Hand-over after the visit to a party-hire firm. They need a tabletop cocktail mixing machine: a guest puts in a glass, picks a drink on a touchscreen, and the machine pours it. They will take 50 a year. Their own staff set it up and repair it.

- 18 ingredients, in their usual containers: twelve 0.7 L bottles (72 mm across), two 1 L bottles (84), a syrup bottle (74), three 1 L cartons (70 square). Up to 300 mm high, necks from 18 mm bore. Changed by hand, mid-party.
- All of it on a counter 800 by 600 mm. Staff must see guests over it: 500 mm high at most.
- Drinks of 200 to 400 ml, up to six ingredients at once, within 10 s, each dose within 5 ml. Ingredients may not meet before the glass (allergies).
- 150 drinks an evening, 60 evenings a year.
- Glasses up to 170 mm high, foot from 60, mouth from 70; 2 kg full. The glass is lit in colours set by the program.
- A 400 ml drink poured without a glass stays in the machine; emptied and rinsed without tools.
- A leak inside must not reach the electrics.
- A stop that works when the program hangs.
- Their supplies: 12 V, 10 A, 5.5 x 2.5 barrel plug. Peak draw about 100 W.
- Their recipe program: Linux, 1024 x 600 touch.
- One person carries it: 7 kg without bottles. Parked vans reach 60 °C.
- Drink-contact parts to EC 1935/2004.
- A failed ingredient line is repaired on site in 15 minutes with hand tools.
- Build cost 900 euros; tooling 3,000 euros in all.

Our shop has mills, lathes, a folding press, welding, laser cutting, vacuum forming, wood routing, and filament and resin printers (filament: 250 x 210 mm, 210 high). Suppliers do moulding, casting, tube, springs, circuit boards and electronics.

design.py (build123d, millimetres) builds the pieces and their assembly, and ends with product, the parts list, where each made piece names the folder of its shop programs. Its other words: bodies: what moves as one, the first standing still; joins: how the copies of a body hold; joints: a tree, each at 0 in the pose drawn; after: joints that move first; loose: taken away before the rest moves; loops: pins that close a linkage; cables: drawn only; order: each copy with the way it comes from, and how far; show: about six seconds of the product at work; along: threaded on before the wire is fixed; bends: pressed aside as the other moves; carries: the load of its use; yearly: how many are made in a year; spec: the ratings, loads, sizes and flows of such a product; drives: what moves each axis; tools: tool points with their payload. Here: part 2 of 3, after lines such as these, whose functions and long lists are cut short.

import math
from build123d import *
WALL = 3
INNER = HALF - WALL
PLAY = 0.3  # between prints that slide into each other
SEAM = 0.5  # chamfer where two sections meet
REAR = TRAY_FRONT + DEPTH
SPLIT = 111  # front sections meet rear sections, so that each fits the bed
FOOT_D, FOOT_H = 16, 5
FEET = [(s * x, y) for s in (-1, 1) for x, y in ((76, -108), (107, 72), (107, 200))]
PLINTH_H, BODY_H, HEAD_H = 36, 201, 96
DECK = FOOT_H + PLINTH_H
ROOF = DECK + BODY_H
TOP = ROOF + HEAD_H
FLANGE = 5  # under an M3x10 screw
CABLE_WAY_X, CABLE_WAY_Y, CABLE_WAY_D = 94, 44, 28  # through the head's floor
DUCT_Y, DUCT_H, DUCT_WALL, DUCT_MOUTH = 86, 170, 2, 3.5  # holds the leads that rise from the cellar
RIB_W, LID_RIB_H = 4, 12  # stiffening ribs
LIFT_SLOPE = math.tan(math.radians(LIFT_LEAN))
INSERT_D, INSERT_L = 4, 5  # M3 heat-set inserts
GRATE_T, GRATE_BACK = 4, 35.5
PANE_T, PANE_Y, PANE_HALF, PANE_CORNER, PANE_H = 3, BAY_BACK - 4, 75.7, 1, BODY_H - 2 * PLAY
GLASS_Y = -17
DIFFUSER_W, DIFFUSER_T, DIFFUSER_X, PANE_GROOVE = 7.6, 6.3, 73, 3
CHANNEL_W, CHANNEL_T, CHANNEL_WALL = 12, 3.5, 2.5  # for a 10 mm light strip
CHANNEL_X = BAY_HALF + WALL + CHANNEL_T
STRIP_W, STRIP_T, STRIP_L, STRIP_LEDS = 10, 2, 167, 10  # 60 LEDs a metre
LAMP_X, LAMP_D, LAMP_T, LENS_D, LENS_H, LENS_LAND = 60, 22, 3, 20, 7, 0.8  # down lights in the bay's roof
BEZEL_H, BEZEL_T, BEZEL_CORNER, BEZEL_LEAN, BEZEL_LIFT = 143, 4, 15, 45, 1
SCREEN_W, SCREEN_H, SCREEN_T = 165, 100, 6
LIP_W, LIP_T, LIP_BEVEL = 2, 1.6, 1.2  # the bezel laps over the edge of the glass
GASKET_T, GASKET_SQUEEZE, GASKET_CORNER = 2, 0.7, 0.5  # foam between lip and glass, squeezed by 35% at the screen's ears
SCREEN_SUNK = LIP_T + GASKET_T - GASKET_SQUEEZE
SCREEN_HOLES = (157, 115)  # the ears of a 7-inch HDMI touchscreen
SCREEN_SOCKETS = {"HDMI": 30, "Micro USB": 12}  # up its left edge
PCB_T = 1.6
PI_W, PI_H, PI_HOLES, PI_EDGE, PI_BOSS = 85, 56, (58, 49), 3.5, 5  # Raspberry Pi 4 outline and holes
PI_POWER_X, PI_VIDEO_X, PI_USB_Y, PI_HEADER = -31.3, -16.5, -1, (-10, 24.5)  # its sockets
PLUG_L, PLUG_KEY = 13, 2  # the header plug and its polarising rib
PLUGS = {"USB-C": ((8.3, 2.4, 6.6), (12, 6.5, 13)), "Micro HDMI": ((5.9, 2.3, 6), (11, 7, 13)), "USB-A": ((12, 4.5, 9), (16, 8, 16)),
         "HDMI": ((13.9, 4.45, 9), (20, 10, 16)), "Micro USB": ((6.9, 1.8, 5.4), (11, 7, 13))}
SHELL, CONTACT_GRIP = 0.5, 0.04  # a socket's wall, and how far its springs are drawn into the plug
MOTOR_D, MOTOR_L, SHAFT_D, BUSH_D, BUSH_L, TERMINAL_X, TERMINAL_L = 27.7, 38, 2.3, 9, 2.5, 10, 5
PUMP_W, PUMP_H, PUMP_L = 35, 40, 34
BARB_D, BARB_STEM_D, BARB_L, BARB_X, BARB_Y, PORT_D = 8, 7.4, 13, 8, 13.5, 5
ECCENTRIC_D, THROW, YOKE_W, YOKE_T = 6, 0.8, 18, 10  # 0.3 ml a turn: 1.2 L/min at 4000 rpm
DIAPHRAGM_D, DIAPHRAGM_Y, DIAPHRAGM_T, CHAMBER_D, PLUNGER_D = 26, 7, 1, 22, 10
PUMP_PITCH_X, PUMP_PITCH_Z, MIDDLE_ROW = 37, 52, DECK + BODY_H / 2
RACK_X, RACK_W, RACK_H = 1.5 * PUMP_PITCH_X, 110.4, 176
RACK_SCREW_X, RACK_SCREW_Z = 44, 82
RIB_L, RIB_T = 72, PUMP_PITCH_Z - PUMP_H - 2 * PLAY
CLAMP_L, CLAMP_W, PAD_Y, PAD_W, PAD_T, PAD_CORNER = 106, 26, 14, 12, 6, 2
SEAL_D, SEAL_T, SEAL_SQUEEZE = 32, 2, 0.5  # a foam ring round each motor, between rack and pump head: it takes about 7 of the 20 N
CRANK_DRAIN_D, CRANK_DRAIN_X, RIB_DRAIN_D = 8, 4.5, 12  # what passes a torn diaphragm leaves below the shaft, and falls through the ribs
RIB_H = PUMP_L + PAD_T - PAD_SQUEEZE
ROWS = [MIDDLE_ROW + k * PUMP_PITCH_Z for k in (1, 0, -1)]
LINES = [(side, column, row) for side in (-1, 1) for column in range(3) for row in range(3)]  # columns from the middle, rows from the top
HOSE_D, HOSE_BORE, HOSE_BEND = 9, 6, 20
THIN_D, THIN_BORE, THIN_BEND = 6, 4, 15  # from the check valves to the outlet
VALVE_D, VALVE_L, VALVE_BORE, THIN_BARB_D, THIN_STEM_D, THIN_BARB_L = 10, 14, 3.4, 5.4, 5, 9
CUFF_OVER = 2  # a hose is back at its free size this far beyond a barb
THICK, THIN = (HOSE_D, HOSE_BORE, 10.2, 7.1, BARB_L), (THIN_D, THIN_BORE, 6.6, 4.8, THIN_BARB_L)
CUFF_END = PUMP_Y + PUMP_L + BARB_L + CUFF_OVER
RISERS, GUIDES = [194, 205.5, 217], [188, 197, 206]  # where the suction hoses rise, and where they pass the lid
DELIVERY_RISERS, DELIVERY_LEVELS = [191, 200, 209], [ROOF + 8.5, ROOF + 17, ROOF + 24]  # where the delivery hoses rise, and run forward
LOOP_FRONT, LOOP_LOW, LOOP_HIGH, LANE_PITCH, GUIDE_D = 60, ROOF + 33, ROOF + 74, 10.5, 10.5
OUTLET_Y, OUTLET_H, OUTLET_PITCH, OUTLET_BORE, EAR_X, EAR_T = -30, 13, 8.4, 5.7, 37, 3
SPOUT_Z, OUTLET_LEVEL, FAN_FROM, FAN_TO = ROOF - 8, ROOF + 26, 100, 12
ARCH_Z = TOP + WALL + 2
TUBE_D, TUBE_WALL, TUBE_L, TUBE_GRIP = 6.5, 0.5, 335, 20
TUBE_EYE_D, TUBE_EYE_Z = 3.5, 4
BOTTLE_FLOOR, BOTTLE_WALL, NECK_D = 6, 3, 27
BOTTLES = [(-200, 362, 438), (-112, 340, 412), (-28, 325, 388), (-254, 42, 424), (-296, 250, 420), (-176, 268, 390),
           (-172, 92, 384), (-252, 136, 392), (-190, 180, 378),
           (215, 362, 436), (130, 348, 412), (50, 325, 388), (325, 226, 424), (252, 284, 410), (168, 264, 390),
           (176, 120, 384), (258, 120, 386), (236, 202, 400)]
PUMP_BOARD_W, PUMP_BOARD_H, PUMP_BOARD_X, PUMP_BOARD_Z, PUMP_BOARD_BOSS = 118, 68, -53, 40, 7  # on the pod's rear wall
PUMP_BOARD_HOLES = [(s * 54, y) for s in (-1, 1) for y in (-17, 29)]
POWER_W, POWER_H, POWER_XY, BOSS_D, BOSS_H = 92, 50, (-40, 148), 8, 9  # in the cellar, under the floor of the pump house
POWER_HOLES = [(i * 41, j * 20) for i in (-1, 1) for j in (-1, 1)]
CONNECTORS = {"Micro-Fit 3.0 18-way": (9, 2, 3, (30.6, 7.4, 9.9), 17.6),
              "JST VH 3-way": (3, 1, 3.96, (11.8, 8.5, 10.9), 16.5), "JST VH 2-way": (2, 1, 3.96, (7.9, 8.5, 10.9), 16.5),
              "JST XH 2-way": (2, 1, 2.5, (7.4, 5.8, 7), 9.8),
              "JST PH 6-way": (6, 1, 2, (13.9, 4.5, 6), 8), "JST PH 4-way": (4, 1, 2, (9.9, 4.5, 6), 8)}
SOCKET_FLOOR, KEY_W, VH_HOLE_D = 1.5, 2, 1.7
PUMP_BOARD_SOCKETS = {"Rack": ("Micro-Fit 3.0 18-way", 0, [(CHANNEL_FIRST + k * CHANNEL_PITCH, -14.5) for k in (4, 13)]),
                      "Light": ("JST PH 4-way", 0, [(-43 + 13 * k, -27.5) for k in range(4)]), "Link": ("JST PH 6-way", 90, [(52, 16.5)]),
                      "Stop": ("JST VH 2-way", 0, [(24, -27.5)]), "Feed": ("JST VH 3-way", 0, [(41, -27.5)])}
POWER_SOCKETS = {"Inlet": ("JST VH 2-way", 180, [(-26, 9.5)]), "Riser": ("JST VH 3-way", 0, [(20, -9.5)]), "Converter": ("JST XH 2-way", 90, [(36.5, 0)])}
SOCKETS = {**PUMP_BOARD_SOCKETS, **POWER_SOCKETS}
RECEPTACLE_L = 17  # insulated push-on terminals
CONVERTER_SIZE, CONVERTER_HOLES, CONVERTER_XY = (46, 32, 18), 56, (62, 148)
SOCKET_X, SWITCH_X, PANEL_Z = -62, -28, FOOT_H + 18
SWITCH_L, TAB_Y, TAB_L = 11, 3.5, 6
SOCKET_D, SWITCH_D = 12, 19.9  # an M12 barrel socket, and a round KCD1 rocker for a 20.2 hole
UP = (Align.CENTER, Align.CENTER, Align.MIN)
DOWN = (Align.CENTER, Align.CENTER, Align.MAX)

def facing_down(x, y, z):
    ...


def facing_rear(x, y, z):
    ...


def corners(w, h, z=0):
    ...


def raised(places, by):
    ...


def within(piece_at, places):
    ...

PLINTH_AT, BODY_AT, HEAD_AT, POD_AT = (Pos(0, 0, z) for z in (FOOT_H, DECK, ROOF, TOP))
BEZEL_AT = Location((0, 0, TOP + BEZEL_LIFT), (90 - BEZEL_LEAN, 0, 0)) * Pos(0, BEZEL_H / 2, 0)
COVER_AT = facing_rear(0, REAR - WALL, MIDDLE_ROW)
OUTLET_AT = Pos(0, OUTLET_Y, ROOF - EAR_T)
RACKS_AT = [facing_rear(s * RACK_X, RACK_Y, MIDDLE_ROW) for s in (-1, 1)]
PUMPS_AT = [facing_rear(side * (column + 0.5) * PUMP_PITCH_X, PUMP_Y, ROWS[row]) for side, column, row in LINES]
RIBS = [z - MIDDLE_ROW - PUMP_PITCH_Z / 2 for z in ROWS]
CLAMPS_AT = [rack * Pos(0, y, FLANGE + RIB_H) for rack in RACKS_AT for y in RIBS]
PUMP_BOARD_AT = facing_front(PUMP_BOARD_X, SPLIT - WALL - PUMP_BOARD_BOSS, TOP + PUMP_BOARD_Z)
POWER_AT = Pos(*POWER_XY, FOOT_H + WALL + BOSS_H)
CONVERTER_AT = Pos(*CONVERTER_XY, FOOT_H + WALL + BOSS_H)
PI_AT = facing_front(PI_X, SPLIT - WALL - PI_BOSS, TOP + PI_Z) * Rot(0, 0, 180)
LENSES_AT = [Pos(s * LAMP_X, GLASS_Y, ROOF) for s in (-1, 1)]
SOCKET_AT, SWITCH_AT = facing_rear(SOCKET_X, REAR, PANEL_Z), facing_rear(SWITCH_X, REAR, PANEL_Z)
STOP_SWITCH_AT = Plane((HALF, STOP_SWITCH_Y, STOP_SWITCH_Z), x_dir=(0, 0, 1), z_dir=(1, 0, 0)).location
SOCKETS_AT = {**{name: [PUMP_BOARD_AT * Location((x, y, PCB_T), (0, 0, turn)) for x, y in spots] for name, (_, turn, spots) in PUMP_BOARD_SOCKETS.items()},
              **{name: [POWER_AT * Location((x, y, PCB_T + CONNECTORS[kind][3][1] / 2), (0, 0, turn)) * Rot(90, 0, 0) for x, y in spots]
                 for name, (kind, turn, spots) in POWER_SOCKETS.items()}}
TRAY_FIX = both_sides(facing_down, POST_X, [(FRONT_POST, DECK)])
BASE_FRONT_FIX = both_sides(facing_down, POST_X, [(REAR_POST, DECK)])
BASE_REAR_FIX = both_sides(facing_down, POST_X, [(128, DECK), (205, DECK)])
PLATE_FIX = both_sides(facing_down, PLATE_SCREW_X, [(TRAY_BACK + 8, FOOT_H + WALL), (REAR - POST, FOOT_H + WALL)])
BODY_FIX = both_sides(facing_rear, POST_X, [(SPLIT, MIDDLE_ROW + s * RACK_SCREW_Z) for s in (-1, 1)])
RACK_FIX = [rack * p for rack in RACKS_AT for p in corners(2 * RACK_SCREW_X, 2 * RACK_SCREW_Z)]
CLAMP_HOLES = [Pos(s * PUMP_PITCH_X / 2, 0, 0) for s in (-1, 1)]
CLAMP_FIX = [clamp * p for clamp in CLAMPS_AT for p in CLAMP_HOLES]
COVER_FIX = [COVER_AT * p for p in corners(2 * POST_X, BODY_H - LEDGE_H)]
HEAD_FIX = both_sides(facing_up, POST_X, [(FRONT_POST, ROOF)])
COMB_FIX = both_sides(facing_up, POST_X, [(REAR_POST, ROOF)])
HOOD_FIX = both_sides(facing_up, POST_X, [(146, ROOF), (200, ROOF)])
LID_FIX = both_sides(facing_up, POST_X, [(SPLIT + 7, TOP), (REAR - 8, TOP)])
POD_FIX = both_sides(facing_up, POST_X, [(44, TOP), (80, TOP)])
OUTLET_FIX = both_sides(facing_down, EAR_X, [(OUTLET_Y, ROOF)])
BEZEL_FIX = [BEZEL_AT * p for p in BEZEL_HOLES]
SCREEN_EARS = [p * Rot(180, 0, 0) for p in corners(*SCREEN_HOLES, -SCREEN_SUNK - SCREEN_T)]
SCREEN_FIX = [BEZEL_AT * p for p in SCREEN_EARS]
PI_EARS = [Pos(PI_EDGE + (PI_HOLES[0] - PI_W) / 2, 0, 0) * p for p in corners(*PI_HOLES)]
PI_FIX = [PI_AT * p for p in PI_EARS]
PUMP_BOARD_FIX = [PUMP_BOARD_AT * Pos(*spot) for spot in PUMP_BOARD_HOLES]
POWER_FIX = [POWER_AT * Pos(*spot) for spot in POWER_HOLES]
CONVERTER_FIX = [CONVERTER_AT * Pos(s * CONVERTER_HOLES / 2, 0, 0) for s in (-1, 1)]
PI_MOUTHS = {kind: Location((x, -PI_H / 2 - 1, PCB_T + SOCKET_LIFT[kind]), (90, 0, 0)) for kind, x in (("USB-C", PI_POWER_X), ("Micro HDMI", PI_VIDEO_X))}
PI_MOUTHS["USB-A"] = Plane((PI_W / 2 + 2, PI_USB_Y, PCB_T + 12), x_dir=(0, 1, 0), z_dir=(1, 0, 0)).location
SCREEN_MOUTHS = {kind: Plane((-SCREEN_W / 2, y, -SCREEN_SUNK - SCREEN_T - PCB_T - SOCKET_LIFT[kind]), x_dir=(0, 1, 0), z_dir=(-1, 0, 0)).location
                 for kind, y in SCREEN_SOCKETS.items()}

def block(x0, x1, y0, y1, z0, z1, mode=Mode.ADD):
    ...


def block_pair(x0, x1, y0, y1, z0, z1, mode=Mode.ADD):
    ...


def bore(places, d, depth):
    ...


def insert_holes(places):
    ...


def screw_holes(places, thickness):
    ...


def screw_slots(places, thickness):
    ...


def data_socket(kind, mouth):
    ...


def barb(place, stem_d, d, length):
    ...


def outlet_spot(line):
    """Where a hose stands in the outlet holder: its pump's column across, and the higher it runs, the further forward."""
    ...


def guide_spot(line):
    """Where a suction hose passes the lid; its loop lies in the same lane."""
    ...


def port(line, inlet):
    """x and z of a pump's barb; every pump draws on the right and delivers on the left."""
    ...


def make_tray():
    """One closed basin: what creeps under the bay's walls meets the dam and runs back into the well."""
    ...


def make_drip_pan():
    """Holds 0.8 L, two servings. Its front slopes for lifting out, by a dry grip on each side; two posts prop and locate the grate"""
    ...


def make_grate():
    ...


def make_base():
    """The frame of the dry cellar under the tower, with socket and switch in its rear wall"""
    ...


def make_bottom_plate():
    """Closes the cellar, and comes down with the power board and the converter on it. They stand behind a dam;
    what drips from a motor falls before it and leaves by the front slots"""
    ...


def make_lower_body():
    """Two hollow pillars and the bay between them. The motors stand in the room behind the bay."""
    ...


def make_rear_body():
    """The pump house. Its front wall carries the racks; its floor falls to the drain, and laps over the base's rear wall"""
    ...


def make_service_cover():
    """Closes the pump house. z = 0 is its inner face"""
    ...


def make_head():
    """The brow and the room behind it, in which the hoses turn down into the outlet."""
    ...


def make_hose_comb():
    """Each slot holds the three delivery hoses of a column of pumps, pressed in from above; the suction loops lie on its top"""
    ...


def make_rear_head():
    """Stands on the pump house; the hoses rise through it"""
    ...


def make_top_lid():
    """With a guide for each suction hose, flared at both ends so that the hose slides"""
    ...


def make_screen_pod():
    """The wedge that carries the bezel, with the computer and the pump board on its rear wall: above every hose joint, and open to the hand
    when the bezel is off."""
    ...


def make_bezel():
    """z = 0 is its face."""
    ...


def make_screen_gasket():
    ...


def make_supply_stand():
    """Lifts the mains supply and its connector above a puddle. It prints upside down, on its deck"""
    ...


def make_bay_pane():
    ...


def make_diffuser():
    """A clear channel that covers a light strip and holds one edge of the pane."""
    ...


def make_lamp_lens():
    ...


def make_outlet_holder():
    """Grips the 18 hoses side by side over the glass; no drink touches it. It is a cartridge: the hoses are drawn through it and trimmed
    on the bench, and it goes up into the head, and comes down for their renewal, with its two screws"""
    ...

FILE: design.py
# ================================================================ pump racks
def make_pump_rack():
    """Nine motors stand through the plate; the ribs keep the heads from turning and carry the clamps."""
    with BuildPart() as rack:
        with BuildSketch():
            Rectangle(RACK_W, RACK_H)
            with GridLocations(RACK_W, RACK_H, 2, 2):
                Rectangle(9, 22, mode=Mode.SUBTRACT)  # round the screws of the rear body
        extrude(amount=FLANGE)
        with Locations(*[(0, y, FLANGE) for y in RIBS]):
            Box(RIB_L, RIB_T, RIB_H, align=UP)
        top = PUMP_PITCH_Z + PUMP_H / 2 + PLAY
        block(-RIB_L / 2, RIB_L / 2, top, top + RIB_W, FLANGE, FLANGE + RIB_H)
        chamfer(rack.edges().group_by(Axis.Z)[-1].filter_by(Axis.X), 0.6)
        with Locations((0, 0, FLANGE)):
            with GridLocations(PUMP_PITCH_X, PUMP_PITCH_Z, 3, 3):
                CounterBoreHole(MOTOR_D / 2 + 0.2, SEAL_D / 2 + 0.2, SEAL_T - SEAL_SQUEEZE, FLANGE)
        screw_slots(corners(2 * RACK_SCREW_X, 2 * RACK_SCREW_Z), FLANGE)
        insert_holes([Pos(0, y, FLANGE + RIB_H) * p for y in RIBS for p in CLAMP_HOLES])
        bore([Location((0, y + RIB_T, FLANGE + PUMP_L / 2), (-90, 0, 0)) for y in RIBS], RIB_DRAIN_D, 2 * RIB_T)  # under the middle pumps
    return rack.part


def make_pump_clamp():
    """Presses three pump heads onto the rack through a foam pad. The screws lie on y = 0."""
    with BuildPart() as clamp:
        with BuildSketch():
            with Locations((0, CLAMP_W / 2 - 5)):
                RectangleRounded(CLAMP_L, CLAMP_W, 3)
            with Locations(*[(s * RACK_SCREW_X, -RACK_SCREW_Z - RIBS[-1]) for s in (-1, 1)]):  # the rack's lower screws pass
                Circle(4, mode=Mode.SUBTRACT)
        extrude(amount=FLANGE)
        screw_holes(CLAMP_HOLES, FLANGE)
    return clamp.part


def make_clamp_pad():
    with BuildPart() as pad:
        with BuildSketch():
            RectangleRounded(CLAMP_L - 2, PAD_W, PAD_CORNER)
        extrude(amount=PAD_T)
    return pad.part


def make_motor_seal():
    """Stuck into the rack's recess, it keeps drink from running through to the motor."""
    with BuildPart() as seal:
        Cylinder(SEAL_D / 2, SEAL_T, align=UP)
        Hole(MOTOR_D / 2 + 0.2)
    return seal.part


# ================================================================ diaphragm pump, bought
# z runs along the shaft from the motor's face into the head, y is up.
def make_pump_motor():
    """Steel can with two magnets, two sintered bronze bushes, brushes and terminals."""
    with BuildPart() as motor:
        Cylinder(MOTOR_D / 2, MOTOR_L, align=DOWN)
        chamfer(motor.edges().filter_by(GeomType.CIRCLE), 0.8)
        bore([Pos(0, 0, -1.5)], MOTOR_D - 2, MOTOR_L - 3)
        with BuildSketch(Plane.XY.offset(-28)):
            Circle(MOTOR_D / 2 - 0.5)
            Circle(10, mode=Mode.SUBTRACT)
            Rectangle(8, MOTOR_D, mode=Mode.SUBTRACT)
        extrude(amount=20)
        with Locations((0, 0, 0), (0, 0, -MOTOR_L)):
            Cylinder(BUSH_D / 2, 2 * BUSH_L)
        block_pair(3.05, TERMINAL_X + 1, -1.5, 1.5, 1 - MOTOR_L, 7 - MOTOR_L)
        block_pair(TERMINAL_X - 0.3, TERMINAL_X + 0.3, -1.4, 1.4, -MOTOR_L - TERMINAL_L, -MOTOR_L)
        bore([Pos(0, 0, BUSH_L)], SHAFT_D + 0.05, MOTOR_L + 2 * BUSH_L)
    return motor.part


def make_pump_rotor():
    """Shaft, three-pole armature, commutator and eccentric."""
    with BuildPart() as rotor:
        with Locations((0, 0, -27)):
            Cylinder(9.5, 18, align=UP)
            with PolarLocations(7.5, 3):
                Box(5, 2.5, 18, align=UP, mode=Mode.SUBTRACT)
        with Locations((0, 0, -MOTOR_L - 2)):
            Cylinder(SHAFT_D / 2, MOTOR_L + 2 + PUMP_L / 2, align=UP)
        with Locations((0, 0, BUSH_L + 0.1 - MOTOR_L)):
            Cylinder(3, MOTOR_L - 2 * BUSH_L - 0.2, align=UP)
        with Locations((THROW, 0, PUMP_L / 2)):
            Cylinder(ECCENTRIC_D / 2, YOKE_T)
    return rotor.part


def make_pump_head():
    """Crank case, valve plate and cover under six screws, with an inlet and an outlet barb; one piece, without its two flap valves"""
    middle, chamber = PUMP_L / 2, DIAPHRAGM_Y + DIAPHRAGM_T
    upright = lambda x, y, z: Location((x, y, z), (-90, 0, 0))
    with BuildPart() as head:
        block(-PUMP_W / 2, PUMP_W / 2, -PUMP_H / 2, PUMP_H / 2 - 2, 0, PUMP_L)
        chamfer(head.edges().filter_by(Axis.Y), 1.5)
        for y in (DIAPHRAGM_Y, 11):  # seams between the plates
            block_pair(PUMP_W / 2 - 0.4, PUMP_W / 2, y, y + 0.6, 0, PUMP_L, Mode.SUBTRACT)
        with Locations(*[upright(s * 14, PUMP_H / 2, z) for s in (-1, 1) for z in (4.5, middle, PUMP_L - 4.5)]):
            Cylinder(2.2, 2, align=DOWN)
        for s in (-1, 1):
            barb(Pos(s * BARB_X, BARB_Y, PUMP_L), BARB_STEM_D, BARB_D, BARB_L)
        # crank room, yoke guide and a hollow under them
        bore([Pos(0, 0, middle + 7)], BUSH_D + 0.1, middle + 7)
        block(-YOKE_W / 2 - 0.05, YOKE_W / 2 + 0.05, -8, DIAPHRAGM_Y, middle - YOKE_T / 2 - 0.05, middle + YOKE_T / 2 + 0.05, Mode.SUBTRACT)
        block(2.5 - PUMP_W / 2, PUMP_W / 2 - 2.5, -PUMP_H / 2, -10.5, 2.5, PUMP_L - 2.5, Mode.SUBTRACT)
        bore([upright(s * CRANK_DRAIN_X, -7, middle) for s in (-1, 1)], CRANK_DRAIN_D, 4)  # drains, drilled in our shop
        # pumping chamber, the diaphragm's rim, valve seats and ports
        bore([upright(0, chamber + 1.8, middle)], CHAMBER_D, 5)
        bore([upright(0, chamber, middle)], DIAPHRAGM_D, DIAPHRAGM_T)
        bore([upright(s * BARB_X, BARB_Y, middle) for s in (-1, 1)], 4, BARB_Y - chamber)
        bore([Pos(s * BARB_X, BARB_Y, PUMP_L + BARB_L) for s in (-1, 1)], PORT_D, middle + BARB_L + 3)
    return head.part


def make_pump_yoke():
    """The eccentric runs in its slot; its plunger grips the middle of the diaphragm. z = 0 is its middle."""
    with BuildPart() as yoke:
        with BuildSketch():
            Rectangle(YOKE_W, ECCENTRIC_D + 4)
            SlotCenterToCenter(2 * THROW + 1, ECCENTRIC_D + 0.06, mode=Mode.SUBTRACT)
        extrude(amount=YOKE_T / 2, both=True)
        top = DIAPHRAGM_Y + DIAPHRAGM_T
        with BuildSketch():
            Polygon((0, 4), (PLUNGER_D / 2 - 0.5, 4), (PLUNGER_D / 2 - 0.5, DIAPHRAGM_Y), (2, DIAPHRAGM_Y), (2, top),
                    (PLUNGER_D / 2 - 0.5, top), (PLUNGER_D / 2 - 0.5, top + 0.6), (0, top + 0.6), align=None)
        revolve(axis=Axis.Y)
    return yoke.part


def make_pump_diaphragm():
    """Clamped at its rim bead and at its hub, which are squeezed by a fifth. z = 0 is its middle."""
    with BuildPart() as diaphragm:
        Cylinder(DIAPHRAGM_D / 2, DIAPHRAGM_T)
        with BuildSketch():
            Circle(DIAPHRAGM_D / 2 - 0.5)
            Circle(CHAMBER_D / 2 + 0.5, mode=Mode.SUBTRACT)
            Circle(PLUNGER_D / 2 - 1)
            Circle(3, mode=Mode.SUBTRACT)
        extrude(amount=1.25 * DIAPHRAGM_T / 2, both=True)
        Hole(2)
    return diaphragm.part


# ================================================================ hoses and dip tubes
def hose_along(path, size, barbs=(0,)):
    """A silicone hose along a path, with a cuff at each end (0, 1) that sits on a barb."""
    d, bore_d, cuff_d, cuff_bore, barb_l = size
    with BuildPart() as hose:
        with BuildSketch(Plane(path @ 0, z_dir=path % 0)):
            Circle(d / 2)
            Circle(bore_d / 2, mode=Mode.SUBTRACT)
        sweep(path=path)
        for end in barbs:
            inward = (path % end) * (1 - 2 * end)
            with BuildSketch(Plane(path @ end, x_dir=(1, 0, 0), z_dir=Vector(1, 0, 0).cross(inward))):
                Polygon((bore_d / 2, 0), (cuff_bore / 2, -4), (cuff_bore / 2, -barb_l - 1), (cuff_d / 2, -barb_l - 1), (cuff_d / 2, -3), (d / 2, 0), align=None)
            revolve(axis=Axis(path @ end, inward))
    return hose.part


def pump_hose_path(row):
    """From a pump's outlet to its check valve, which stands upright; over the top row it lies level"""
    reach, rise = DELIVERY_RISERS[row] - CUFF_END, DELIVERY_LEVELS[row] - ROWS[row] - BARB_Y
    ending = [(0, reach, HOSE_BEND + 1)] if row else [(0, reach, rise), (0, reach - HOSE_BEND - 1, rise)]
    with BuildLine() as path:
        FilletPolyline((0, 0, 0), (0, reach, 0), *ending, radius=HOSE_BEND)
    return path.wire()


def pump_hose_at(line):
    x, z = port(line, False)
    return Pos(x, CUFF_END, z)


def valve_at(line):
    path = pump_hose_path(LINES[line][2])
    return pump_hose_at(line) * Plane(path @ 1, x_dir=(1, 0, 0), z_dir=path % 1).location * Pos(0, 0, CUFF_OVER + BARB_L)


def delivery_path(line):
    """From the check valve forward through the comb, inward under the suction loops, then up and over into the outlet"""
    row = LINES[line][2]
    start = (VALVES_AT[line] * Pos(0, 0, VALVE_L + THIN_BARB_L + CUFF_OVER)).position
    low, high = DELIVERY_LEVELS[row], OUTLET_LEVEL + row * OUTLET_PITCH
    end = SPOUTS_AT[line].position
    gathered = FAN_TO - 0.5 * abs(end.X)  # outer hoses come alongside later
    climb_x = start.X + (end.X - start.X) * (FAN_FROM - LOOP_FRONT) / (FAN_FROM - gathered)
    riser = [(start.X, start.Y, low)] if row else []
    with BuildLine() as path:
        FilletPolyline(start, *riser, (start.X, FAN_FROM, low), (climb_x, LOOP_FRONT, low), (end.X, gathered, high), (end.X, end.Y, high), end, radius=THIN_BEND)
    return path.wire()


def suction_path(line):
    """Up the pump house, round its loop, through the lid, over a three-centred arch and down onto the dip tube."""
    (x, z), riser, (lane, guide) = port(line, True), RISERS[LINES[line][2]], guide_spot(line)
    loop = [(lane, riser, LOOP_LOW), (lane, LOOP_FRONT, LOOP_LOW), (lane, LOOP_FRONT, LOOP_HIGH), (lane, guide, LOOP_HIGH)]
    bottle_x, bottle_y, crown = BOTTLES[line]
    span = Vector(bottle_x - lane, bottle_y - guide, 0)
    half = span.length / 2
    rise = min(crown - ARCH_Z, 0.85 * half)
    haunch = 0.75 * rise
    radius = ((half - haunch) ** 2 + rise ** 2 - haunch ** 2) / (2 * (rise - haunch))
    turn = math.asin((half - haunch) / (radius - haunch))
    run, knee = haunch * (1 - math.sin(turn)), crown - rise + haunch * math.cos(turn)
    spot = lambda along, height: Vector(lane, guide, height) + span.normalized() * along
    with BuildLine() as path:
        FilletPolyline((x, CUFF_END, z), (x, riser, z), *loop, spot(0, crown - rise), radius=HOSE_BEND)
        TangentArc(spot(0, crown - rise), spot(run, knee), tangent=(0, 0, 1))
        ThreePointArc(spot(run, knee), spot(half, crown), spot(2 * half - run, knee))
        TangentArc(spot(2 * half, crown - rise), spot(2 * half - run, knee), tangent=(0, 0, 1))
        Line(spot(2 * half, crown - rise), spot(2 * half, BOTTLE_FLOOR + TUBE_L - TUBE_GRIP))
    return path.wire()


def make_pump_hose(row):
    return hose_along(pump_hose_path(row), THICK, (0, 1))


def make_delivery_hose(line):
    return hose_along(delivery_path(line), THIN)


def make_suction_hose(line):
    return hose_along(suction_path(line), THICK)


def make_check_valve():
    """Bought. 
    It sits on two barbs in the pump house. z = 0 is its inlet's shoulder; its inside isn't drawn"""
    with BuildPart() as valve:
        Cylinder(VALVE_D / 2, VALVE_L, align=UP)
        chamfer(valve.edges().filter_by(GeomType.CIRCLE), SEAM)
        barb(facing_down(0, 0, 0), BARB_STEM_D, BARB_D, BARB_L)
        barb(Pos(0, 0, VALVE_L), THIN_STEM_D, THIN_BARB_D, THIN_BARB_L)
        Hole(VALVE_BORE / 2)
    return valve.part


def make_dip_tube():
    """It stands on the bottle's floor, and draws through a cross hole at its foot."""
    with BuildPart() as tube:
        with BuildSketch():
            Circle(TUBE_D / 2)
            Circle(TUBE_D / 2 - TUBE_WALL, mode=Mode.SUBTRACT)
        extrude(amount=TUBE_L)
        with Locations((0, 0, TUBE_EYE_Z)):
            Cylinder(TUBE_EYE_D / 2, 2 * TUBE_D, rotation=(0, 90, 0), mode=Mode.SUBTRACT)
    return tube.part


# ================================================================ boards
def bare_board(w, h, holes, sockets):
    """With its screw holes and the holes of the power sockets' pins."""
    with BuildPart() as board:
        with BuildSketch():
            Rectangle(w, h)
            with Locations(*holes):
                Circle(1.6, mode=Mode.SUBTRACT)
            for kind, _, spots in sockets.values():
                if "VH" in kind:
                    poles, _, pitch, *_ = CONNECTORS[kind]
                    with Locations(*spots), GridLocations(pitch, 1, poles, 1):
                        Circle(VH_HOLE_D / 2, mode=Mode.SUBTRACT)
        extrude(amount=PCB_T)
    return board.part


def make_pump_board():
    return bare_board(PUMP_BOARD_W, PUMP_BOARD_H, PUMP_BOARD_HOLES, PUMP_BOARD_SOCKETS)


def make_power_board():
    return bare_board(POWER_W, POWER_H, POWER_HOLES, POWER_SOCKETS)


def board_socket(name):
    """Bought: a shroud with a slot for its plug's key, without its pins"""
    width, depth, height = CONNECTORS[SOCKETS[name][0]][3]
    with BuildPart() as socket:
        Box(width, depth, height, align=UP)
        with Locations((0, 0, SOCKET_FLOOR)):
            Box(width - 2 * SHELL, depth - 2 * SHELL - CONTACT_GRIP, height, align=UP, mode=Mode.SUBTRACT)
        block(-KEY_W / 2 - 0.1, KEY_W / 2 + 0.1, 0, depth, height / 2, height, Mode.SUBTRACT)
    return socket.part


def board_plug(name):
    """Bought: a crimp housing with its key. z = 0 is the foot of its socket"""
    *_, (width, depth, height), mated = CONNECTORS[SOCKETS[name][0]]
    with BuildPart() as plug:
        with Locations((0, 0, SOCKET_FLOOR)):
            Box(width - 2 * SHELL, depth - 2 * SHELL, mated - SOCKET_FLOOR, align=UP)
        chamfer(plug.edges().group_by(Axis.Z)[0], 0.3)
        block(-KEY_W / 2, KEY_W / 2, 0, depth / 2 + SHELL, height / 2 + SHELL, mated)
    return plug.part


def receptacle(tab_w, tab_t, tab_l):
    """Bought: an insulated push-on terminal. z = 0 is the root of its tab, whose width lies along x."""
    with BuildPart() as terminal:
        with Locations((0, 0, -SHELL)):
            Box(tab_w + 2.6, 3, RECEPTACLE_L - SHELL, align=DOWN)
        Box(tab_w, tab_t - CONTACT_GRIP, tab_l + SHELL, align=DOWN, mode=Mode.SUBTRACT)
    return terminal.part


# ================================================================ bought electrics
def make_touchscreen():
    """In the bezel's frame: glass and panel on a board with four ears."""
    back = -SCREEN_SUNK - SCREEN_T
    with BuildPart() as screen:
        block(-SCREEN_W / 2, SCREEN_W / 2, -SCREEN_H / 2, SCREEN_H / 2, back, -SCREEN_SUNK)
        with BuildSketch(Plane.XY.offset(back)):
            Rectangle(SCREEN_W, SCREEN_H + 7)
            with GridLocations(SCREEN_HOLES[0], 1, 2, 1):
                SlotCenterToCenter(SCREEN_HOLES[1], 7.5, rotation=90)
        extrude(amount=-PCB_T)
        bore(raised(SCREEN_EARS, PCB_T), 3.2, PCB_T)
        for kind, mouth in SCREEN_MOUTHS.items():
            data_socket(kind, mouth)
    return screen.part


def make_computer():
    """Raspberry Pi 4 with its sockets, header and memory card"""
    end = PI_W / 2 + 2
    with BuildPart() as pi:
        with BuildSketch():
            RectangleRounded(PI_W, PI_H, 3)
        extrude(amount=PCB_T)
        bore(raised(PI_EARS, PCB_T), 2.7, PCB_T)
        for y, w, length, h in ((-19, 13, 17, 16), (PI_USB_Y, 13, 17, 16), (17.75, 16, 21, 13.5)):  # USB, USB, Ethernet
            block(end - length, end, y - w / 2, y + w / 2, PCB_T, PCB_T + h)
        for kind, mouth in PI_MOUTHS.items():
            data_socket(kind, mouth)
        data_socket("Micro HDMI", Pos(13.5, 0, 0) * PI_MOUTHS["Micro HDMI"])
        with Locations((*PI_HEADER, PCB_T)):
            Box(50.8, 5, 2.5, align=UP)
            Box(48.9, 3.2, 8.5, align=UP)
        with Locations((-13, 4.5, PCB_T)):
            Box(15, 15, 2.4, align=UP)
        block(-PI_W / 2 - 2, 12 - PI_W / 2, -5.5, 5.5, -1.4, 0)
    return pi.part


def make_heat_sink():
    with BuildPart() as sink:
        Box(14, 14, 7, align=UP)
        with Locations((0, 0, 1.5)):
            with GridLocations(2.6, 1, 5, 1):
                Box(1.5, 14, 6, align=UP, mode=Mode.SUBTRACT)
    return sink.part


def make_plug(kind):
    """The moulded end of a USB or video lead; z = 0 is the socket's mouth"""
    tongue, body = PLUGS[kind]
    with BuildPart() as plug:
        Box(*body, align=UP)
        chamfer(plug.edges().filter_by(Axis.Z), 1)
        Box(*tongue, align=DOWN)
    return plug.part


def make_header_plug():
    """40-way crimp housing, 2.54 pitch, with a polarising rib"""
    with BuildPart() as plug:
        Box(51, 5.2, PLUG_L, align=UP)
        block(-2, 2, 0, -2.6 - PLUG_KEY, 0, PLUG_L)
        Box(48.9, 3.2 - CONTACT_GRIP, 6.5, align=UP, mode=Mode.SUBTRACT)
    return plug.part


def make_converter():
    """Potted step-down converter with two ears"""
    with BuildPart() as converter:
        Box(*CONVERTER_SIZE, align=UP)
        fillet(converter.edges().filter_by(Axis.Z), 2)
        with BuildSketch():
            SlotCenterToCenter(CONVERTER_HOLES, 10)
        extrude(amount=PCB_T)
        screw_holes(within(CONVERTER_AT, CONVERTER_FIX), PCB_T)
    return converter.part


def make_power_socket():
    """Takes a 5.5 x 2.5 barrel plug; M12 x 1 thread"""
    with BuildPart() as socket:
        Cylinder(7.5, 2, align=UP)
        Cylinder(SOCKET_D / 2, 14, align=DOWN)
        bore([Pos(0, 0, 2)], 5.7, 11)
        with Locations((0, 0, -9)):
            Cylinder(1.25, 9, align=UP)
        block_pair(2.7, 3.3, -1.5, 1.5, -19, -14)
    return socket.part


def make_rocker_switch():
    with BuildPart() as switch:
        Cylinder(11.5, 2, align=UP)
        Cylinder(SWITCH_D / 2, SWITCH_L, align=DOWN)
        with Locations((0, 0, 2)):
            Cylinder(7.5, 3.5, rotation=(10, 0, 0))
        with BuildSketch(Plane.XZ):  # catches
            Polygon((SWITCH_D / 2 - 0.5, -WALL - 0.05), (SWITCH_D / 2 - 0.5, -9), (SWITCH_D / 2 + 0.7, -WALL - 0.05), align=None)
            mirror(about=Plane.YZ)
        extrude(amount=2, both=True)
        with Locations((0, -TAB_Y, -SWITCH_L), (0, TAB_Y, -SWITCH_L)):
            Box(4.8, 0.8, TAB_L, align=DOWN)
    return switch.part


def make_light_strip():
    with BuildPart() as strip:
        Box(STRIP_W, STRIP_L, 0.5, align=UP)
        with GridLocations(1, STRIP_L / STRIP_LEDS, 1, STRIP_LEDS):
            Box(5, 5, STRIP_T, align=UP)
    return strip.part


def make_down_light():
    with BuildPart() as lamp:
        Cylinder(LAMP_D / 2, LAMP_T, align=UP)
    return lamp.part


# ================================================================ standard parts
def socket_screw(length):
    """ISO 4762 M3"""
    with BuildPart() as screw:
        Cylinder(2.75, 3, align=UP)
        Cylinder(1.5, length, align=DOWN)
        with BuildSketch(Plane.XY.offset(3)):
            RegularPolygon(1.25, 6, major_radius=False)
        extrude(amount=-1.6, mode=Mode.SUBTRACT)
    return screw.part


def make_countersunk_screw():
    """ISO 10642 M3x8"""
    with BuildPart() as screw:
        Cone(1.5, 3.36, 1.86, align=DOWN)
        Cylinder(1.5, 8, align=DOWN)
        with BuildSketch():
            RegularPolygon(1, 6, major_radius=False)
        extrude(amount=-1.3, mode=Mode.SUBTRACT)
    return screw.part


def pan_screw(d, length, head_d, head_h, point):
    with BuildPart() as screw:
        Cylinder(head_d / 2, head_h, align=UP)
        chamfer(screw.edges().group_by(Axis.Z)[-1], 0.9)
        with Locations((0, 0, head_h)):
            for turn in (0, 90):
                Box(head_d / 2, 0.7, 1.2, rotation=(0, 0, turn), align=DOWN, mode=Mode.SUBTRACT)
        Cylinder(d / 2, length - point, align=DOWN)
        with Locations((0, 0, point - length)):
            Cone(max(d / 2 - point, 0.3), d / 2, point, align=DOWN)
    return screw.part


def heat_set_insert(d, length):
    with BuildPart() as insert:
        Cylinder((d + 1) / 2, length, align=DOWN)
        Hole(d / 2)
    return insert.part


def make_socket_nut():
    with BuildPart() as nut:
        with BuildSketch():
            RegularPolygon(9, 6, major_radius=False)
            Circle(SOCKET_D / 2, mode=Mode.SUBTRACT)
        extrude(amount=6)
    return nut.part


def make_foot():
    with BuildPart() as foot:
        Cone(0.42 * FOOT_D, FOOT_D / 2, FOOT_H, align=DOWN)
    return foot.part


# ================================================================ what the machine works on
def bottle(d, shoulder, neck, height):
    r, n, w = d / 2, NECK_D / 2, BOTTLE_WALL
    with BuildPart() as glass:
        with BuildSketch(Plane.XZ):
            with BuildLine():
                Polyline((r, shoulder), (r, 3), (r - 3, 0), (0, 0), (0, BOTTLE_FLOOR), (r - w, BOTTLE_FLOOR), (r - w, shoulder))
                Spline((r - w, shoulder), (n - w, neck), tangents=((0, 1), (0, 1)))
                Polyline((n - w, neck), (n - w, height), (n + 1, height), (n + 1, height - 14), (n, height - 15), (n, neck))
                Spline((r, shoulder), (n, neck), tangents=((0, 1), (0, 1)))
            make_face()
        revolve(axis=Axis.Z)
    return glass.part


def make_juice_carton():
    side, height = 70, 232
    with BuildPart() as carton:
        Box(side, side, height, align=UP)
        fillet(carton.edges().filter_by(Axis.Z), 3)
        Cylinder(NECK_D / 2, height + 12, align=UP)
        block(2 - side / 2, side / 2 - 2, 2 - side / 2, side / 2 - 2, BOTTLE_FLOOR, height - 2, Mode.SUBTRACT)
        bore([Pos(0, 0, height + 12)], NECK_D - 4, 14)
    return carton.part


def make_glass():
    """A faceted tumbler of half a litre."""
    with BuildPart() as glass:
        with BuildSketch(Plane.XZ):
            with BuildLine():
                Polyline((46, 148), (43.5, 148))
                Spline((43.5, 148), (38, 85), (25, 14))
                Polyline((25, 14), (0, 14), (0, 0), (28, 0))
                Spline((28, 0), (42, 85), (46, 148))
            make_face()
        revolve(axis=Axis.Z)
        with PolarLocations(27, 9):
            with Locations(Rot(0, 10.3, 0)):
                Box(8, 40, 210, align=(Align.MIN, Align.CENTER, Align.CENTER), mode=Mode.SUBTRACT)
    return glass.part


# ================================================================ assembly
INSERT_FIX = {"Lower body-1": TRAY_FIX + BASE_FRONT_FIX + BODY_FIX + HEAD_FIX + COMB_FIX, "Rear body-1": BASE_REAR_FIX + RACK_FIX + COVER_FIX + HOOD_FIX,
              "Pump rack-1": CLAMP_FIX[:6], "Pump rack-2": CLAMP_FIX[6:], "Head-1": POD_FIX + OUTLET_FIX, "Rear head-1": LID_FIX,
              "Base-1": PLATE_FIX}
INSERTS = [(owner, place) for owner, places in INSERT_FIX.items() for place in places]
LONG_SCREWS = BODY_FIX + RACK_FIX + CLAMP_FIX + COMB_FIX
SHORT_SCREWS = TRAY_FIX + BASE_FRONT_FIX + BASE_REAR_FIX + OUTLET_FIX + HEAD_FIX + HOOD_FIX + POD_FIX
FLUSH_SCREWS = raised(LID_FIX + COVER_FIX, WALL - 0.04) + raised(BEZEL_FIX, BEZEL_T - 0.04) + raised(PLATE_FIX, WALL - 0.04)
BOARD_SCREWS = POWER_FIX + CONVERTER_FIX + PUMP_BOARD_FIX
SIDEWAYS = [Plane((0, PANE_Y, MIDDLE_ROW), x_dir=(0, -s, 0), z_dir=(-s, 0, 0)).location for s in (-1, 1)]  # facing the bay
STANDING = Pos(0, 0, (PANE_H - BODY_H) / 2)  # pane and diffusers stand on the tray
PLUGS_AT = {**{kind: PI_AT * p for kind, p in PI_MOUTHS.items()}, **{kind: BEZEL_AT * p for kind, p in SCREEN_MOUTHS.items()}}
SPOUTS_AT = [Pos(0, OUTLET_Y, SPOUT_Z) * Pos(*outlet_spot(line)) for line in range(len(LINES))]
VALVES_AT = [valve_at(line) for line in range(len(LINES))]
PUMP_HOSES_AT = [[pump_hose_at(line) for line in range(row, len(LINES), 3)] for row in range(3)]
MOTOR_TERMINALS_AT = [pump * Location((pole * TERMINAL_X, 0, -MOTOR_L), (0, 0, 90)) for pump in PUMPS_AT for pole in (-1, 1)]
SWITCH_TERMINALS_AT = [switch * Pos(0, pole * TAB_Y, -SWITCH_L) for switch in (SWITCH_AT, STOP_SWITCH_AT) for pole in (-1, 1)]
HEADER_AT = PI_AT * Pos(*PI_HEADER, PCB_T + 2.5)
GLASS_AT = Pos(0, GLASS_Y, DECK + GRATE_T)
SUPPLY_AT = Pos(-376, 170, 0)  # the supply's stand, against the outermost carton
STOCK = {"Clear bottle": (0, 2, 8, 9, 11, 14, 15), "Amber bottle": (6,), "Green bottle": (1, 10, 13), "Blue bottle": (17,),
         "Wide bottle": (3,), "White bottle": (16,), "Syrup bottle": (7,), "Juice carton": (4, 5, 12)}  # the lines that draw from each kind
STANDS = {name: [Pos(*BOTTLES[n][:2], 0) for n in lines] for name, lines in STOCK.items()}

if __name__ == "__main__":
    rack, clamp, pad, seal, rocker, dip_tube = make_pump_rack(), make_pump_clamp(), make_clamp_pad(), make_motor_seal(), make_rocker_switch(), make_dip_tube()
    pump_hoses, motor_terminal, switch_terminal = [make_pump_hose(row) for row in range(3)], receptacle(2.8, 0.6, TERMINAL_L), receptacle(4.8, 0.8, TAB_L)
    socket, plug = {name: board_socket(name) for name in SOCKETS}, {name: board_plug(name) for name in SOCKETS}
    motor, rotor, pump_head, yoke, diaphragm = make_pump_motor(), make_pump_rotor(), make_pump_head(), make_pump_yoke(), make_pump_diaphragm()
    diffuser, strip, lens, lamp, valve, foot = make_diffuser(), make_light_strip(), make_lamp_lens(), make_down_light(), make_check_valve(), make_foot()
    long_screw, short_screw, flush_screw = socket_screw(10), socket_screw(8), make_countersunk_screw()
    board_screw, small_screw = pan_screw(2.9, 9.5, 5.5, 2.4, 2.3), pan_screw(2.5, 6, 5, 2.1, 0.3)
    insert, bezel_insert, small_insert = heat_set_insert(3, INSERT_L), heat_set_insert(3, 4), heat_set_insert(2.5, 4)
    tall, wide, squat, carton = bottle(72, 170, 235, 292), bottle(84, 175, 225, 280), bottle(74, 125, 170, 205), make_juice_carton()
    assembly = Compound(children=[
        PLINTH_AT * make_tray(),  # Tray-1
        PLINTH_AT * make_base(),  # Base-1
        PLINTH_AT * make_bottom_plate(),  # Bottom plate-1
        BODY_AT * make_lower_body(),  # Lower body-1

        BODY_AT * make_rear_body(),  # Rear body-1
        COVER_AT * make_service_cover(),  # Service cover-1
        HEAD_AT * make_head(),  # Head-1
        HEAD_AT * make_rear_head(),  # Rear head-1
        POD_AT * make_top_lid(),  # Top lid-1
        POD_AT * make_screen_pod(),  # Screen pod-1
        BEZEL_AT * make_bezel(),  # Bezel-1
        BEZEL_AT * Pos(0, 0, -LIP_T - GASKET_T) * make_screen_gasket(),  # Screen gasket-1
        Pos(0, 0, FOOT_H + WALL) * make_drip_pan(),  # Drip pan-1
        BODY_AT * make_grate(),  # Grate-1
        SUPPLY_AT * make_supply_stand(),  # Supply stand-1
        STANDING * facing_rear(0, PANE_Y - PANE_T / 2, MIDDLE_ROW) * make_bay_pane(),  # Bay pane-1
        *[STANDING * place * Pos(0, 0, -DIFFUSER_X) * diffuser for place in SIDEWAYS],  # Diffuser
        *[place * Pos(0, 0, -CHANNEL_X) * strip for place in SIDEWAYS],  # Light strip
        *[place * lens for place in LENSES_AT],  # Lamp lens
        *[place * lamp for place in raised(LENSES_AT, LENS_H - LAMP_T)],  # Down light
        OUTLET_AT * make_outlet_holder(),  # Outlet holder-1
        HEAD_AT * make_hose_comb(),  # Hose comb-1
        *[place * rack for place in RACKS_AT],  # Pump rack
        *[place * clamp for place in CLAMPS_AT],  # Pump clamp
        *[place * Pos(0, PAD_Y, -PAD_T) * pad for place in CLAMPS_AT],  # Clamp pad
        *[place * Pos(0, 0, SEAL_SQUEEZE - SEAL_T) * seal for place in PUMPS_AT],  # Motor seal
        *[place * motor for place in PUMPS_AT],  # Pump motor
        *[place * rotor for place in PUMPS_AT],  # Pump rotor
        *[place * pump_head for place in PUMPS_AT],  # Pump head
        *[place * yoke for place in raised(PUMPS_AT, PUMP_L / 2)],  # Pump yoke
        *[place * Location((0, DIAPHRAGM_Y + DIAPHRAGM_T / 2, PUMP_L / 2), (-90, 0, 0)) * diaphragm for place in PUMPS_AT],  # Pump diaphragm
        *[place * motor_terminal for place in MOTOR_TERMINALS_AT],  # Motor terminal
        *[place * pump_hoses[0] for place in PUMP_HOSES_AT[0]],  # Top pump hose
        *[place * pump_hoses[1] for place in PUMP_HOSES_AT[1]],  # Middle pump hose
        *[place * pump_hoses[2] for place in PUMP_HOSES_AT[2]],  # Bottom pump hose
        Location() * make_delivery_hose(0),  # Delivery hose 1-1
        Location() * make_delivery_hose(1),  # Delivery hose 2-1
        Location() * make_delivery_hose(2),  # Delivery hose 3-1
        Location() * make_delivery_hose(3),  # Delivery hose 4-1
        Location() * make_delivery_hose(4),  # Delivery hose 5-1
        Location() * make_delivery_hose(5),  # Delivery hose 6-1
        Location() * make_delivery_hose(6),  # Delivery hose 7-1
        Location() * make_delivery_hose(7),  # Delivery hose 8-1
        Location() * make_delivery_hose(8),  # Delivery hose 9-1
        Location() * make_delivery_hose(9),  # Delivery hose 10-1
        Location() * make_delivery_hose(10),  # Delivery hose 11-1
        Location() * make_delivery_hose(11),  # Delivery hose 12-1
        Location() * make_delivery_hose(12),  # Delivery hose 13-1
        Location() * make_delivery_hose(13),  # Delivery hose 14-1
        Location() * make_delivery_hose(14),  # Delivery hose 15-1
        Location() * make_delivery_hose(15),  # Delivery hose 16-1
        Location() * make_delivery_hose(16),  # Delivery hose 17-1
        Location() * make_delivery_hose(17),  # Delivery hose 18-1
        Location() * make_suction_hose(0),  # Suction hose 1-1
        Location() * make_suction_hose(1),  # Suction hose 2-1
        Location() * make_suction_hose(2),  # Suction hose 3-1
        Location() * make_suction_hose(3),  # Suction hose 4-1
        Location() * make_suction_hose(4),  # Suction hose 5-1
        Location() * make_suction_hose(5),  # Suction hose 6-1
        Location() * make_suction_hose(6),  # Suction hose 7-1
        Location() * make_suction_hose(7),  # Suction hose 8-1
        Location() * make_suction_hose(8),  # Suction hose 9-1
        Location() * make_suction_hose(9),  # Suction hose 10-1
        Location() * make_suction_hose(10),  # Suction hose 11-1
        Location() * make_suction_hose(11),  # Suction hose 12-1
        Location() * make_suction_hose(12),  # Suction hose 13-1
        Location() * make_suction_hose(13),  # Suction hose 14-1
        Location() * make_suction_hose(14),  # Suction hose 15-1
        Location() * make_suction_hose(15),  # Suction hose 16-1
        Location() * make_suction_hose(16),  # Suction hose 17-1
        Location() * make_suction_hose(17),  # Suction hose 18-1
        *[place * valve for place in VALVES_AT],  # Check valve
        *[Pos(x, y, BOTTLE_FLOOR) * dip_tube for x, y, _ in BOTTLES],  # Dip tube
        PUMP_BOARD_AT * make_pump_board(),  # Pump board-1
        POWER_AT * make_power_board(),  # Power board-1
        *[place * socket["Rack"] for place in SOCKETS_AT["Rack"]],  # Rack socket
        *[place * plug["Rack"] for place in SOCKETS_AT["Rack"]],  # Rack plug
        *[place * socket["Light"] for place in SOCKETS_AT["Light"]],  # Light socket
        *[place * plug["Light"] for place in SOCKETS_AT["Light"]],  # Light plug
        *[place * socket["Link"] for place in SOCKETS_AT["Link"]],  # Link socket
        *[place * plug["Link"] for place in SOCKETS_AT["Link"]],  # Link plug
        *[place * socket["Stop"] for place in SOCKETS_AT["Stop"]],  # Stop socket
        *[place * plug["Stop"] for place in SOCKETS_AT["Stop"]],  # Stop plug
        *[place * socket["Feed"] for place in SOCKETS_AT["Feed"]],  # Feed socket
        *[place * plug["Feed"] for place in SOCKETS_AT["Feed"]],  # Feed plug
        *[place * socket["Inlet"] for place in SOCKETS_AT["Inlet"]],  # Inlet socket
        *[place * plug["Inlet"] for place in SOCKETS_AT["Inlet"]],  # Inlet plug
        *[place * socket["Riser"] for place in SOCKETS_AT["Riser"]],  # Riser socket
        *[place * plug["Riser"] for place in SOCKETS_AT["Riser"]],  # Riser plug
        *[place * socket["Converter"] for place in SOCKETS_AT["Converter"]],  # Converter socket
        *[place * plug["Converter"] for place in SOCKETS_AT["Converter"]],  # Converter plug
        CONVERTER_AT * make_converter(),  # Converter-1
        SOCKET_AT * make_power_socket(),  # Power socket-1
        SOCKET_AT * Pos(0, 0, -WALL - 6) * make_socket_nut(),  # Socket nut-1
        SWITCH_AT * rocker,  # Rocker switch-1
        STOP_SWITCH_AT * rocker,  # Rocker switch-2
        *[place * switch_terminal for place in SWITCH_TERMINALS_AT],  # Switch terminal
        BEZEL_AT * make_touchscreen(),  # Touchscreen-1
        PI_AT * make_computer(),  # Computer-1
        PI_AT * Pos(-13, 4.5, PCB_T + 2.4) * make_heat_sink(),  # Heat sink-1
        HEADER_AT * make_header_plug(),  # Header plug-1
        PLUGS_AT["USB-C"] * make_plug("USB-C"),  # USB-C plug-1
        PLUGS_AT["Micro HDMI"] * make_plug("Micro HDMI"),  # Micro HDMI plug-1
        PLUGS_AT["USB-A"] * make_plug("USB-A"),  # USB-A plug-1
        PLUGS_AT["HDMI"] * make_plug("HDMI"),  # HDMI plug-1
        PLUGS_AT["Micro USB"] * make_plug("Micro USB"),  # Micro USB plug-1
        *[place * insert for _, place in INSERTS],  # Insert
        *[place * bezel_insert for place in BEZEL_FIX],  # Bezel insert
        *[place * small_insert for place in SCREEN_FIX],  # Screen insert
        *[place * small_insert for place in PI_FIX],  # Computer insert
        *[place * long_screw for place in raised(LONG_SCREWS, FLANGE)],  # Long screw
        *[place * short_screw for place in raised(SHORT_SCREWS, WALL)],  # Short screw
        *[place * flush_screw for place in FLUSH_SCREWS],  # Cover screw
        *[place * board_screw for place in raised(BOARD_SCREWS, PCB_T)],  # Board screw
        *[place * small_screw for place in raised(SCREEN_FIX, PCB_T)],  # Screen screw
        *[place * small_screw for place in raised(PI_FIX, PCB_T)],  # Computer screw
        *[Pos(x, y, FOOT_H) * foot for x, y in FEET],  # Foot
        GLASS_AT * make_glass(),  # Glass-1
        *[place * tall for place in STANDS["Clear bottle"]],  # Clear bottle
        *[place * tall for place in STANDS["Amber bottle"]],  # Amber bottle
        *[place * tall for place in STANDS["Green bottle"]],  # Green bottle
        *[place * tall for place in STANDS["Blue bottle"]],  # Blue bottle
        *[place * wide for place in STANDS["Wide bottle"]],  # Wide bottle
        *[place * wide for place in STANDS["White bottle"]],  # White bottle
        *[place * squat for place in STANDS["Syrup bottle"]],  # Syrup bottle
        *[place * carton for place in STANDS["Juice carton"]],  # Juice carton
    ])


# ================================================================ wiring
def lead(d, finish, *route):
    """A cable along straight runs, with bends of three and a half diameters."""
    route = [Vector(p) for p in route]
    ways = [(b - a).normalized() for a, b in zip(route, route[1:])]
    points = [(route[0], ways[0])]
    for corner, before, after in zip(route[1:], ways, ways[1:]):
        reach = 3.5 * d * math.tan(math.radians(before.get_angle(after)) / 2)
        points += [(corner - before * reach, before), (corner + after * reach, after)]
    points.append((route[-1], ways[-1]))
    return {"d": d, "finish": finish, "through": [["frame", [round(v, 2) for v in p], [round(v, 3) for v in way]] for p, way in points]}


def on(place, x=0, y=0, z=0):
    return (place * Pos(x, y, z)).position


def pin(name, number=None, copy=0):
    """Where a wire leaves a board's plug; without a number, the middle of the plug's back."""
    poles, rows, pitch, _, mated = CONNECTORS[SOCKETS[name][0]]
    row, pole = divmod(number - 1, poles) if number else ((rows - 1) / 2, (poles - 1) / 2)
    return on(SOCKETS_AT[name][copy], (pole - (poles - 1) / 2) * pitch, ((rows - 1) / 2 - row) * pitch, mated)


def plug_tail(kind, x, y):
    """Where the lead leaves the side of an angled plug; x and y, each -1, 0 or 1, say which side."""
    width, thickness, length = PLUGS[kind][1]
    return on(PLUGS_AT[kind], x * width / 2, y * thickness / 2, length - 4)


def wiring():
    red, black, grey = "red rubber", "black rubber", "grey rubber"
    tags, way = REAR - 19, CABLE_WAY_X
    power_in, power_out, stop_front, stop_rear = (on(place, z=-RECEPTACLE_L) for place in SWITCH_TERMINALS_AT)
    # 16 AWG from the socket, with slack for the bottom plate to swing down about its front edge
    plus, minus = pin("Inlet", 1), pin("Inlet", 2)
    cables = [lead(2.5, red, (SOCKET_X + 3, tags, PANEL_Z), (SOCKET_X + 3, 189, PANEL_Z), (SWITCH_X, 189, power_in.Z), power_in),
              lead(2.5, red, power_out, (SWITCH_X, 189, power_out.Z), (-8, 189, 30), (-8, 216, 34), (plus.X - 22, 216, 36), (plus.X - 22, 194, 32), (plus.X, 194, plus.Z), plus),
              lead(2.5, black, (SOCKET_X - 3, tags, PANEL_Z), (SOCKET_X - 3, 196, PANEL_Z), (-98, 204, 18), (-98, 184, 18), (minus.X, 184, minus.Z), minus)]
    # 12 V to the pump board: round a loop for the bottom plate, up the duct, through the right cable way, and in through the front of the pod's floor
    for core, (number, colour) in enumerate(((1, red), (3, black))):
        start, end, step = pin("Riser", number), pin("Feed", number), 3 * core
        x, y = INNER - 5 + step, DUCT_Y + 5
        cables.append(lead(2.5, colour, start, (start.X, 62 + step, start.Z), (70, 62 + step, start.Z), (80, y, start.Z + step), (x, y, start.Z + step), (x, y, 222),
                           (x, 56, 222), (way + 4 + step, 38, 228), (way + 4 + step, 38, 308 + step), (end.X, 53, 308 + step), (end.X, 53, end.Z), end))
    # converter: 12 V in at its left end; 5 V out at its front, and by the same way to the computer
    feed, body_z = pin("Converter"), CONVERTER_AT.position.Z + 9
    cables.append(lead(3, black, feed, feed + (12, 0, 0), (28, feed.Y, body_z), on(CONVERTER_AT, -CONVERTER_SIZE[0] / 2, 0, 9)))
    out, usb_c, x, y = on(CONVERTER_AT, -10, -CONVERTER_SIZE[1] / 2, 9), plug_tail("USB-C", -1, 0), INNER - 3.5, DUCT_Y + 11
    cables.append(lead(3, black, out, (out.X, 74, body_z), (76, 74, body_z), (86, y, body_z + 4), (x, y, body_z + 4), (x, y, 229), (x, 60, 229), (way + 10, 44, 229),
                       (way + 10, 44, 300), (way - 6, 50, 322), (way - 6, 50, TOP + 11), (way - 6, 76, TOP + 11), (104, 92, TOP + 44), (104, usb_c.Y, usb_c.Z), usb_c))
    # screen, with slack to lift the bezel and pull its plugs
    video, touch = plug_tail("Micro HDMI", 1, 0), on(PLUGS_AT["USB-A"], z=PLUGS["USB-A"][1][2])
    video_end, touch_end = (plug_tail(kind, 0, 1) for kind in SCREEN_SOCKETS)
    slope = Vector(0, 1, -1)
    cables.append(lead(3, black, video, (16, video.Y, video.Z), (-16, 88, TOP + 66), (-40, 68, TOP + 44), (-66, 92, TOP + 52), video_end + slope * 8, video_end))
    cables.append(lead(2.5, black, touch, touch + (-12, 0, 0), (-30, 56, TOP + 33), (-62, 58, TOP + 33), touch_end + slope * 8 + (16, 0, 0), touch_end + slope * 8, touch_end))
    # the link from the computer's header, and the stop switch
    start, end = on(HEADER_AT, 10, 0, PLUG_L), pin("Link")
    cables.append(lead(3, grey, start, (start.X, 74, start.Z), (26, 74, TOP + 36), (end.X, 79, end.Z), end))
    for number, start in ((1, stop_front), (2, stop_rear)):
        end = pin("Stop", number)
        cables.append(lead(2.5, red, start, (10, start.Y, start.Z), (end.X, start.Y, end.Z + 6), end + (0, -6, 0), end))
    # A loom for each rack, a pair of wires to each pump. A loop over each motor lets the pump come out to the rear until its terminals are in hand.
    for line, (side, column, row) in enumerate(LINES):
        rack, place = divmod(line, 9)
        for pole, colour in enumerate((black, red)):
            start, end = on(MOTOR_TERMINALS_AT[2 * line + pole], z=-RECEPTACLE_L), pin("Rack", place + 1 + 9 * pole, rack)
            near, far, low, high = start.Y - 5, SPLIT - 4, start.Z + 16, start.Z + 26 + 3 * column + 1.5 * pole
            x, y, across = side * way + 1.5 * (place - 4), CABLE_WAY_Y + 7 + 1.5 * pole, 314 + 1.5 * place
            cables.append(lead(1.3, colour, start, (start.X, near, start.Z), (start.X, near, low), (start.X, far, low), (start.X, far, high), (x, y, high),
                               (x, y, across - 22), (end.X, y - 6, across), (end.X, y - 6, end.Z), end))
    # lights: each has a four-core lead and a plug of its own, so nothing ties the head to the lower body
    for copy, (s, is_strip) in enumerate(((-1, True), (-1, False), (1, False), (1, True))):
        end, level = pin("Light", copy=copy), 290 + 4 * copy
        start = Vector(s * (CHANNEL_X - CHANNEL_T / 2), PANE_Y, MIDDLE_ROW + STRIP_L / 2) if is_strip else Vector(s * LAMP_X, GLASS_Y, ROOF + LENS_H)
        cables.append(lead(3.2, grey, start, (start.X, start.Y, level - 8), (end.X, 39, level + 12), (end.X, 39, end.Z), end))
    return cables


# ================================================================ product
X, Y, Z = [1, 0, 0], [0, 1, 0], [0, 0, 1]
FRONT, BELOW, LIFT = [0, -1, 0], [0, 0, -1], list(Vector(0, -LIFT_SLOPE, 1).normalized())
NUMBERS = range(1, len(LINES) + 1)
PUMP = "diaphragm pump with DC motor 12 V 3.6 W, 1.2 L/min, food grade, with inlet and outlet valves"
PUMP_PIECES = ("Pump motor", "Pump rotor", "Pump head", "Pump yoke", "Pump diaphragm")
HOSE = {"bought": "food-grade silicone hose 6 x 9, cut to length", "material": "silicone", "finish": "#e6e6ee plastic", "tube": HOSE_D}
THIN_HOSE = {**HOSE, "bought": "food-grade silicone hose 4 x 6, cut to length", "tube": THIN_D}
PUMP_HOSES = ("Top pump hose", "Middle pump hose", "Bottom pump hose")
BLACK, GREEN, OLIVE = "#26262b plastic", "#7fd05a plastic", "#55652f plastic"


def printed(name, finish):
    return {name: {"folder": name.lower().replace(" ", "_"), "material": "PETG", "finish": finish}}


def prop(bought, finish, grams, material="glass"):
    return {"bought": bought, "finish": finish, "material": material, "grams": grams, "prop": True}


def copies(name, count):
    return [f"{name}-{k + 1}" for k in range(count)]


FEET_OF = {owner: [f"Foot-{k + 1}" for k, (_, y) in enumerate(FEET) if (y < 0) == front] for owner, front in (("Tray-1", True), ("Bottom plate-1", False))}
PUMP_HOSE_OF = {n: f"{PUMP_HOSES[(n - 1) % 3]}-{(n - 1) // 3 + 1}" for n in NUMBERS}
BOTTLE_OF = {line: f"{name}-{k + 1}" for name, lines in STOCK.items() for k, line in enumerate(lines)}


def put(names, way, travel):
    return {"put": [names] if isinstance(names, str) else names, "from": list(way), "travel": travel}


def driven(name, places, chosen):
    """Steps for those copies of a screw or insert that stand at the chosen places, one step for each direction."""
    steps = {}
    for k, place in enumerate(places):
        if any(place is c for c in chosen):
            steps.setdefault(tuple(round(v, 4) + 0 for v in place.z_axis.direction), []).append(f"{name}-{k + 1}")
    return [put(names, way, 12) for way, names in steps.items()]


def with_inserts(owner):
    return [{"put": [owner]}, *driven("Insert", [place for _, place in INSERTS], INSERT_FIX[owner])]


def group(name, steps, way, travel):
    return [{"group": name, "steps": steps}, put("@" + name, way, travel)]


def halves(half, *names):
    """The copies of the sockets, or of the plugs, of those names."""
    return [c for name in names for c in copies(f"{name} {half}", len(SOCKETS_AT[name]))]


def soldered(board, sockets, way):
    return {"group": board, "steps": [{"put": [f"{board}-1"]}, put(halves("socket", *sockets), way, 5)]}


def loaded_rack(k):
    """Nine pumps, their clamps and their loom go on at the bench."""
    steps = with_inserts(f"Pump rack-{k + 1}") + [put(copies("Motor seal", 9 * k + 9)[9 * k:], Y, 5)]
    steps += [put([f"{piece}-{n}" for piece in PUMP_PIECES], Y, 90) for n in NUMBERS[9 * k:9 * k + 9]]
    for c in range(3 * k + 1, 3 * k + 4):
        steps += group(f"clamp {c}", [{"put": [f"Pump clamp-{c}"]}, put(f"Clamp pad-{c}", FRONT, 5)], Y, 20)
    return steps + driven("Long screw", LONG_SCREWS, CLAMP_FIX[6 * k:6 * k + 6]) + [put(copies("Motor terminal", 18 * k + 18)[18 * k:], FRONT, 8)]
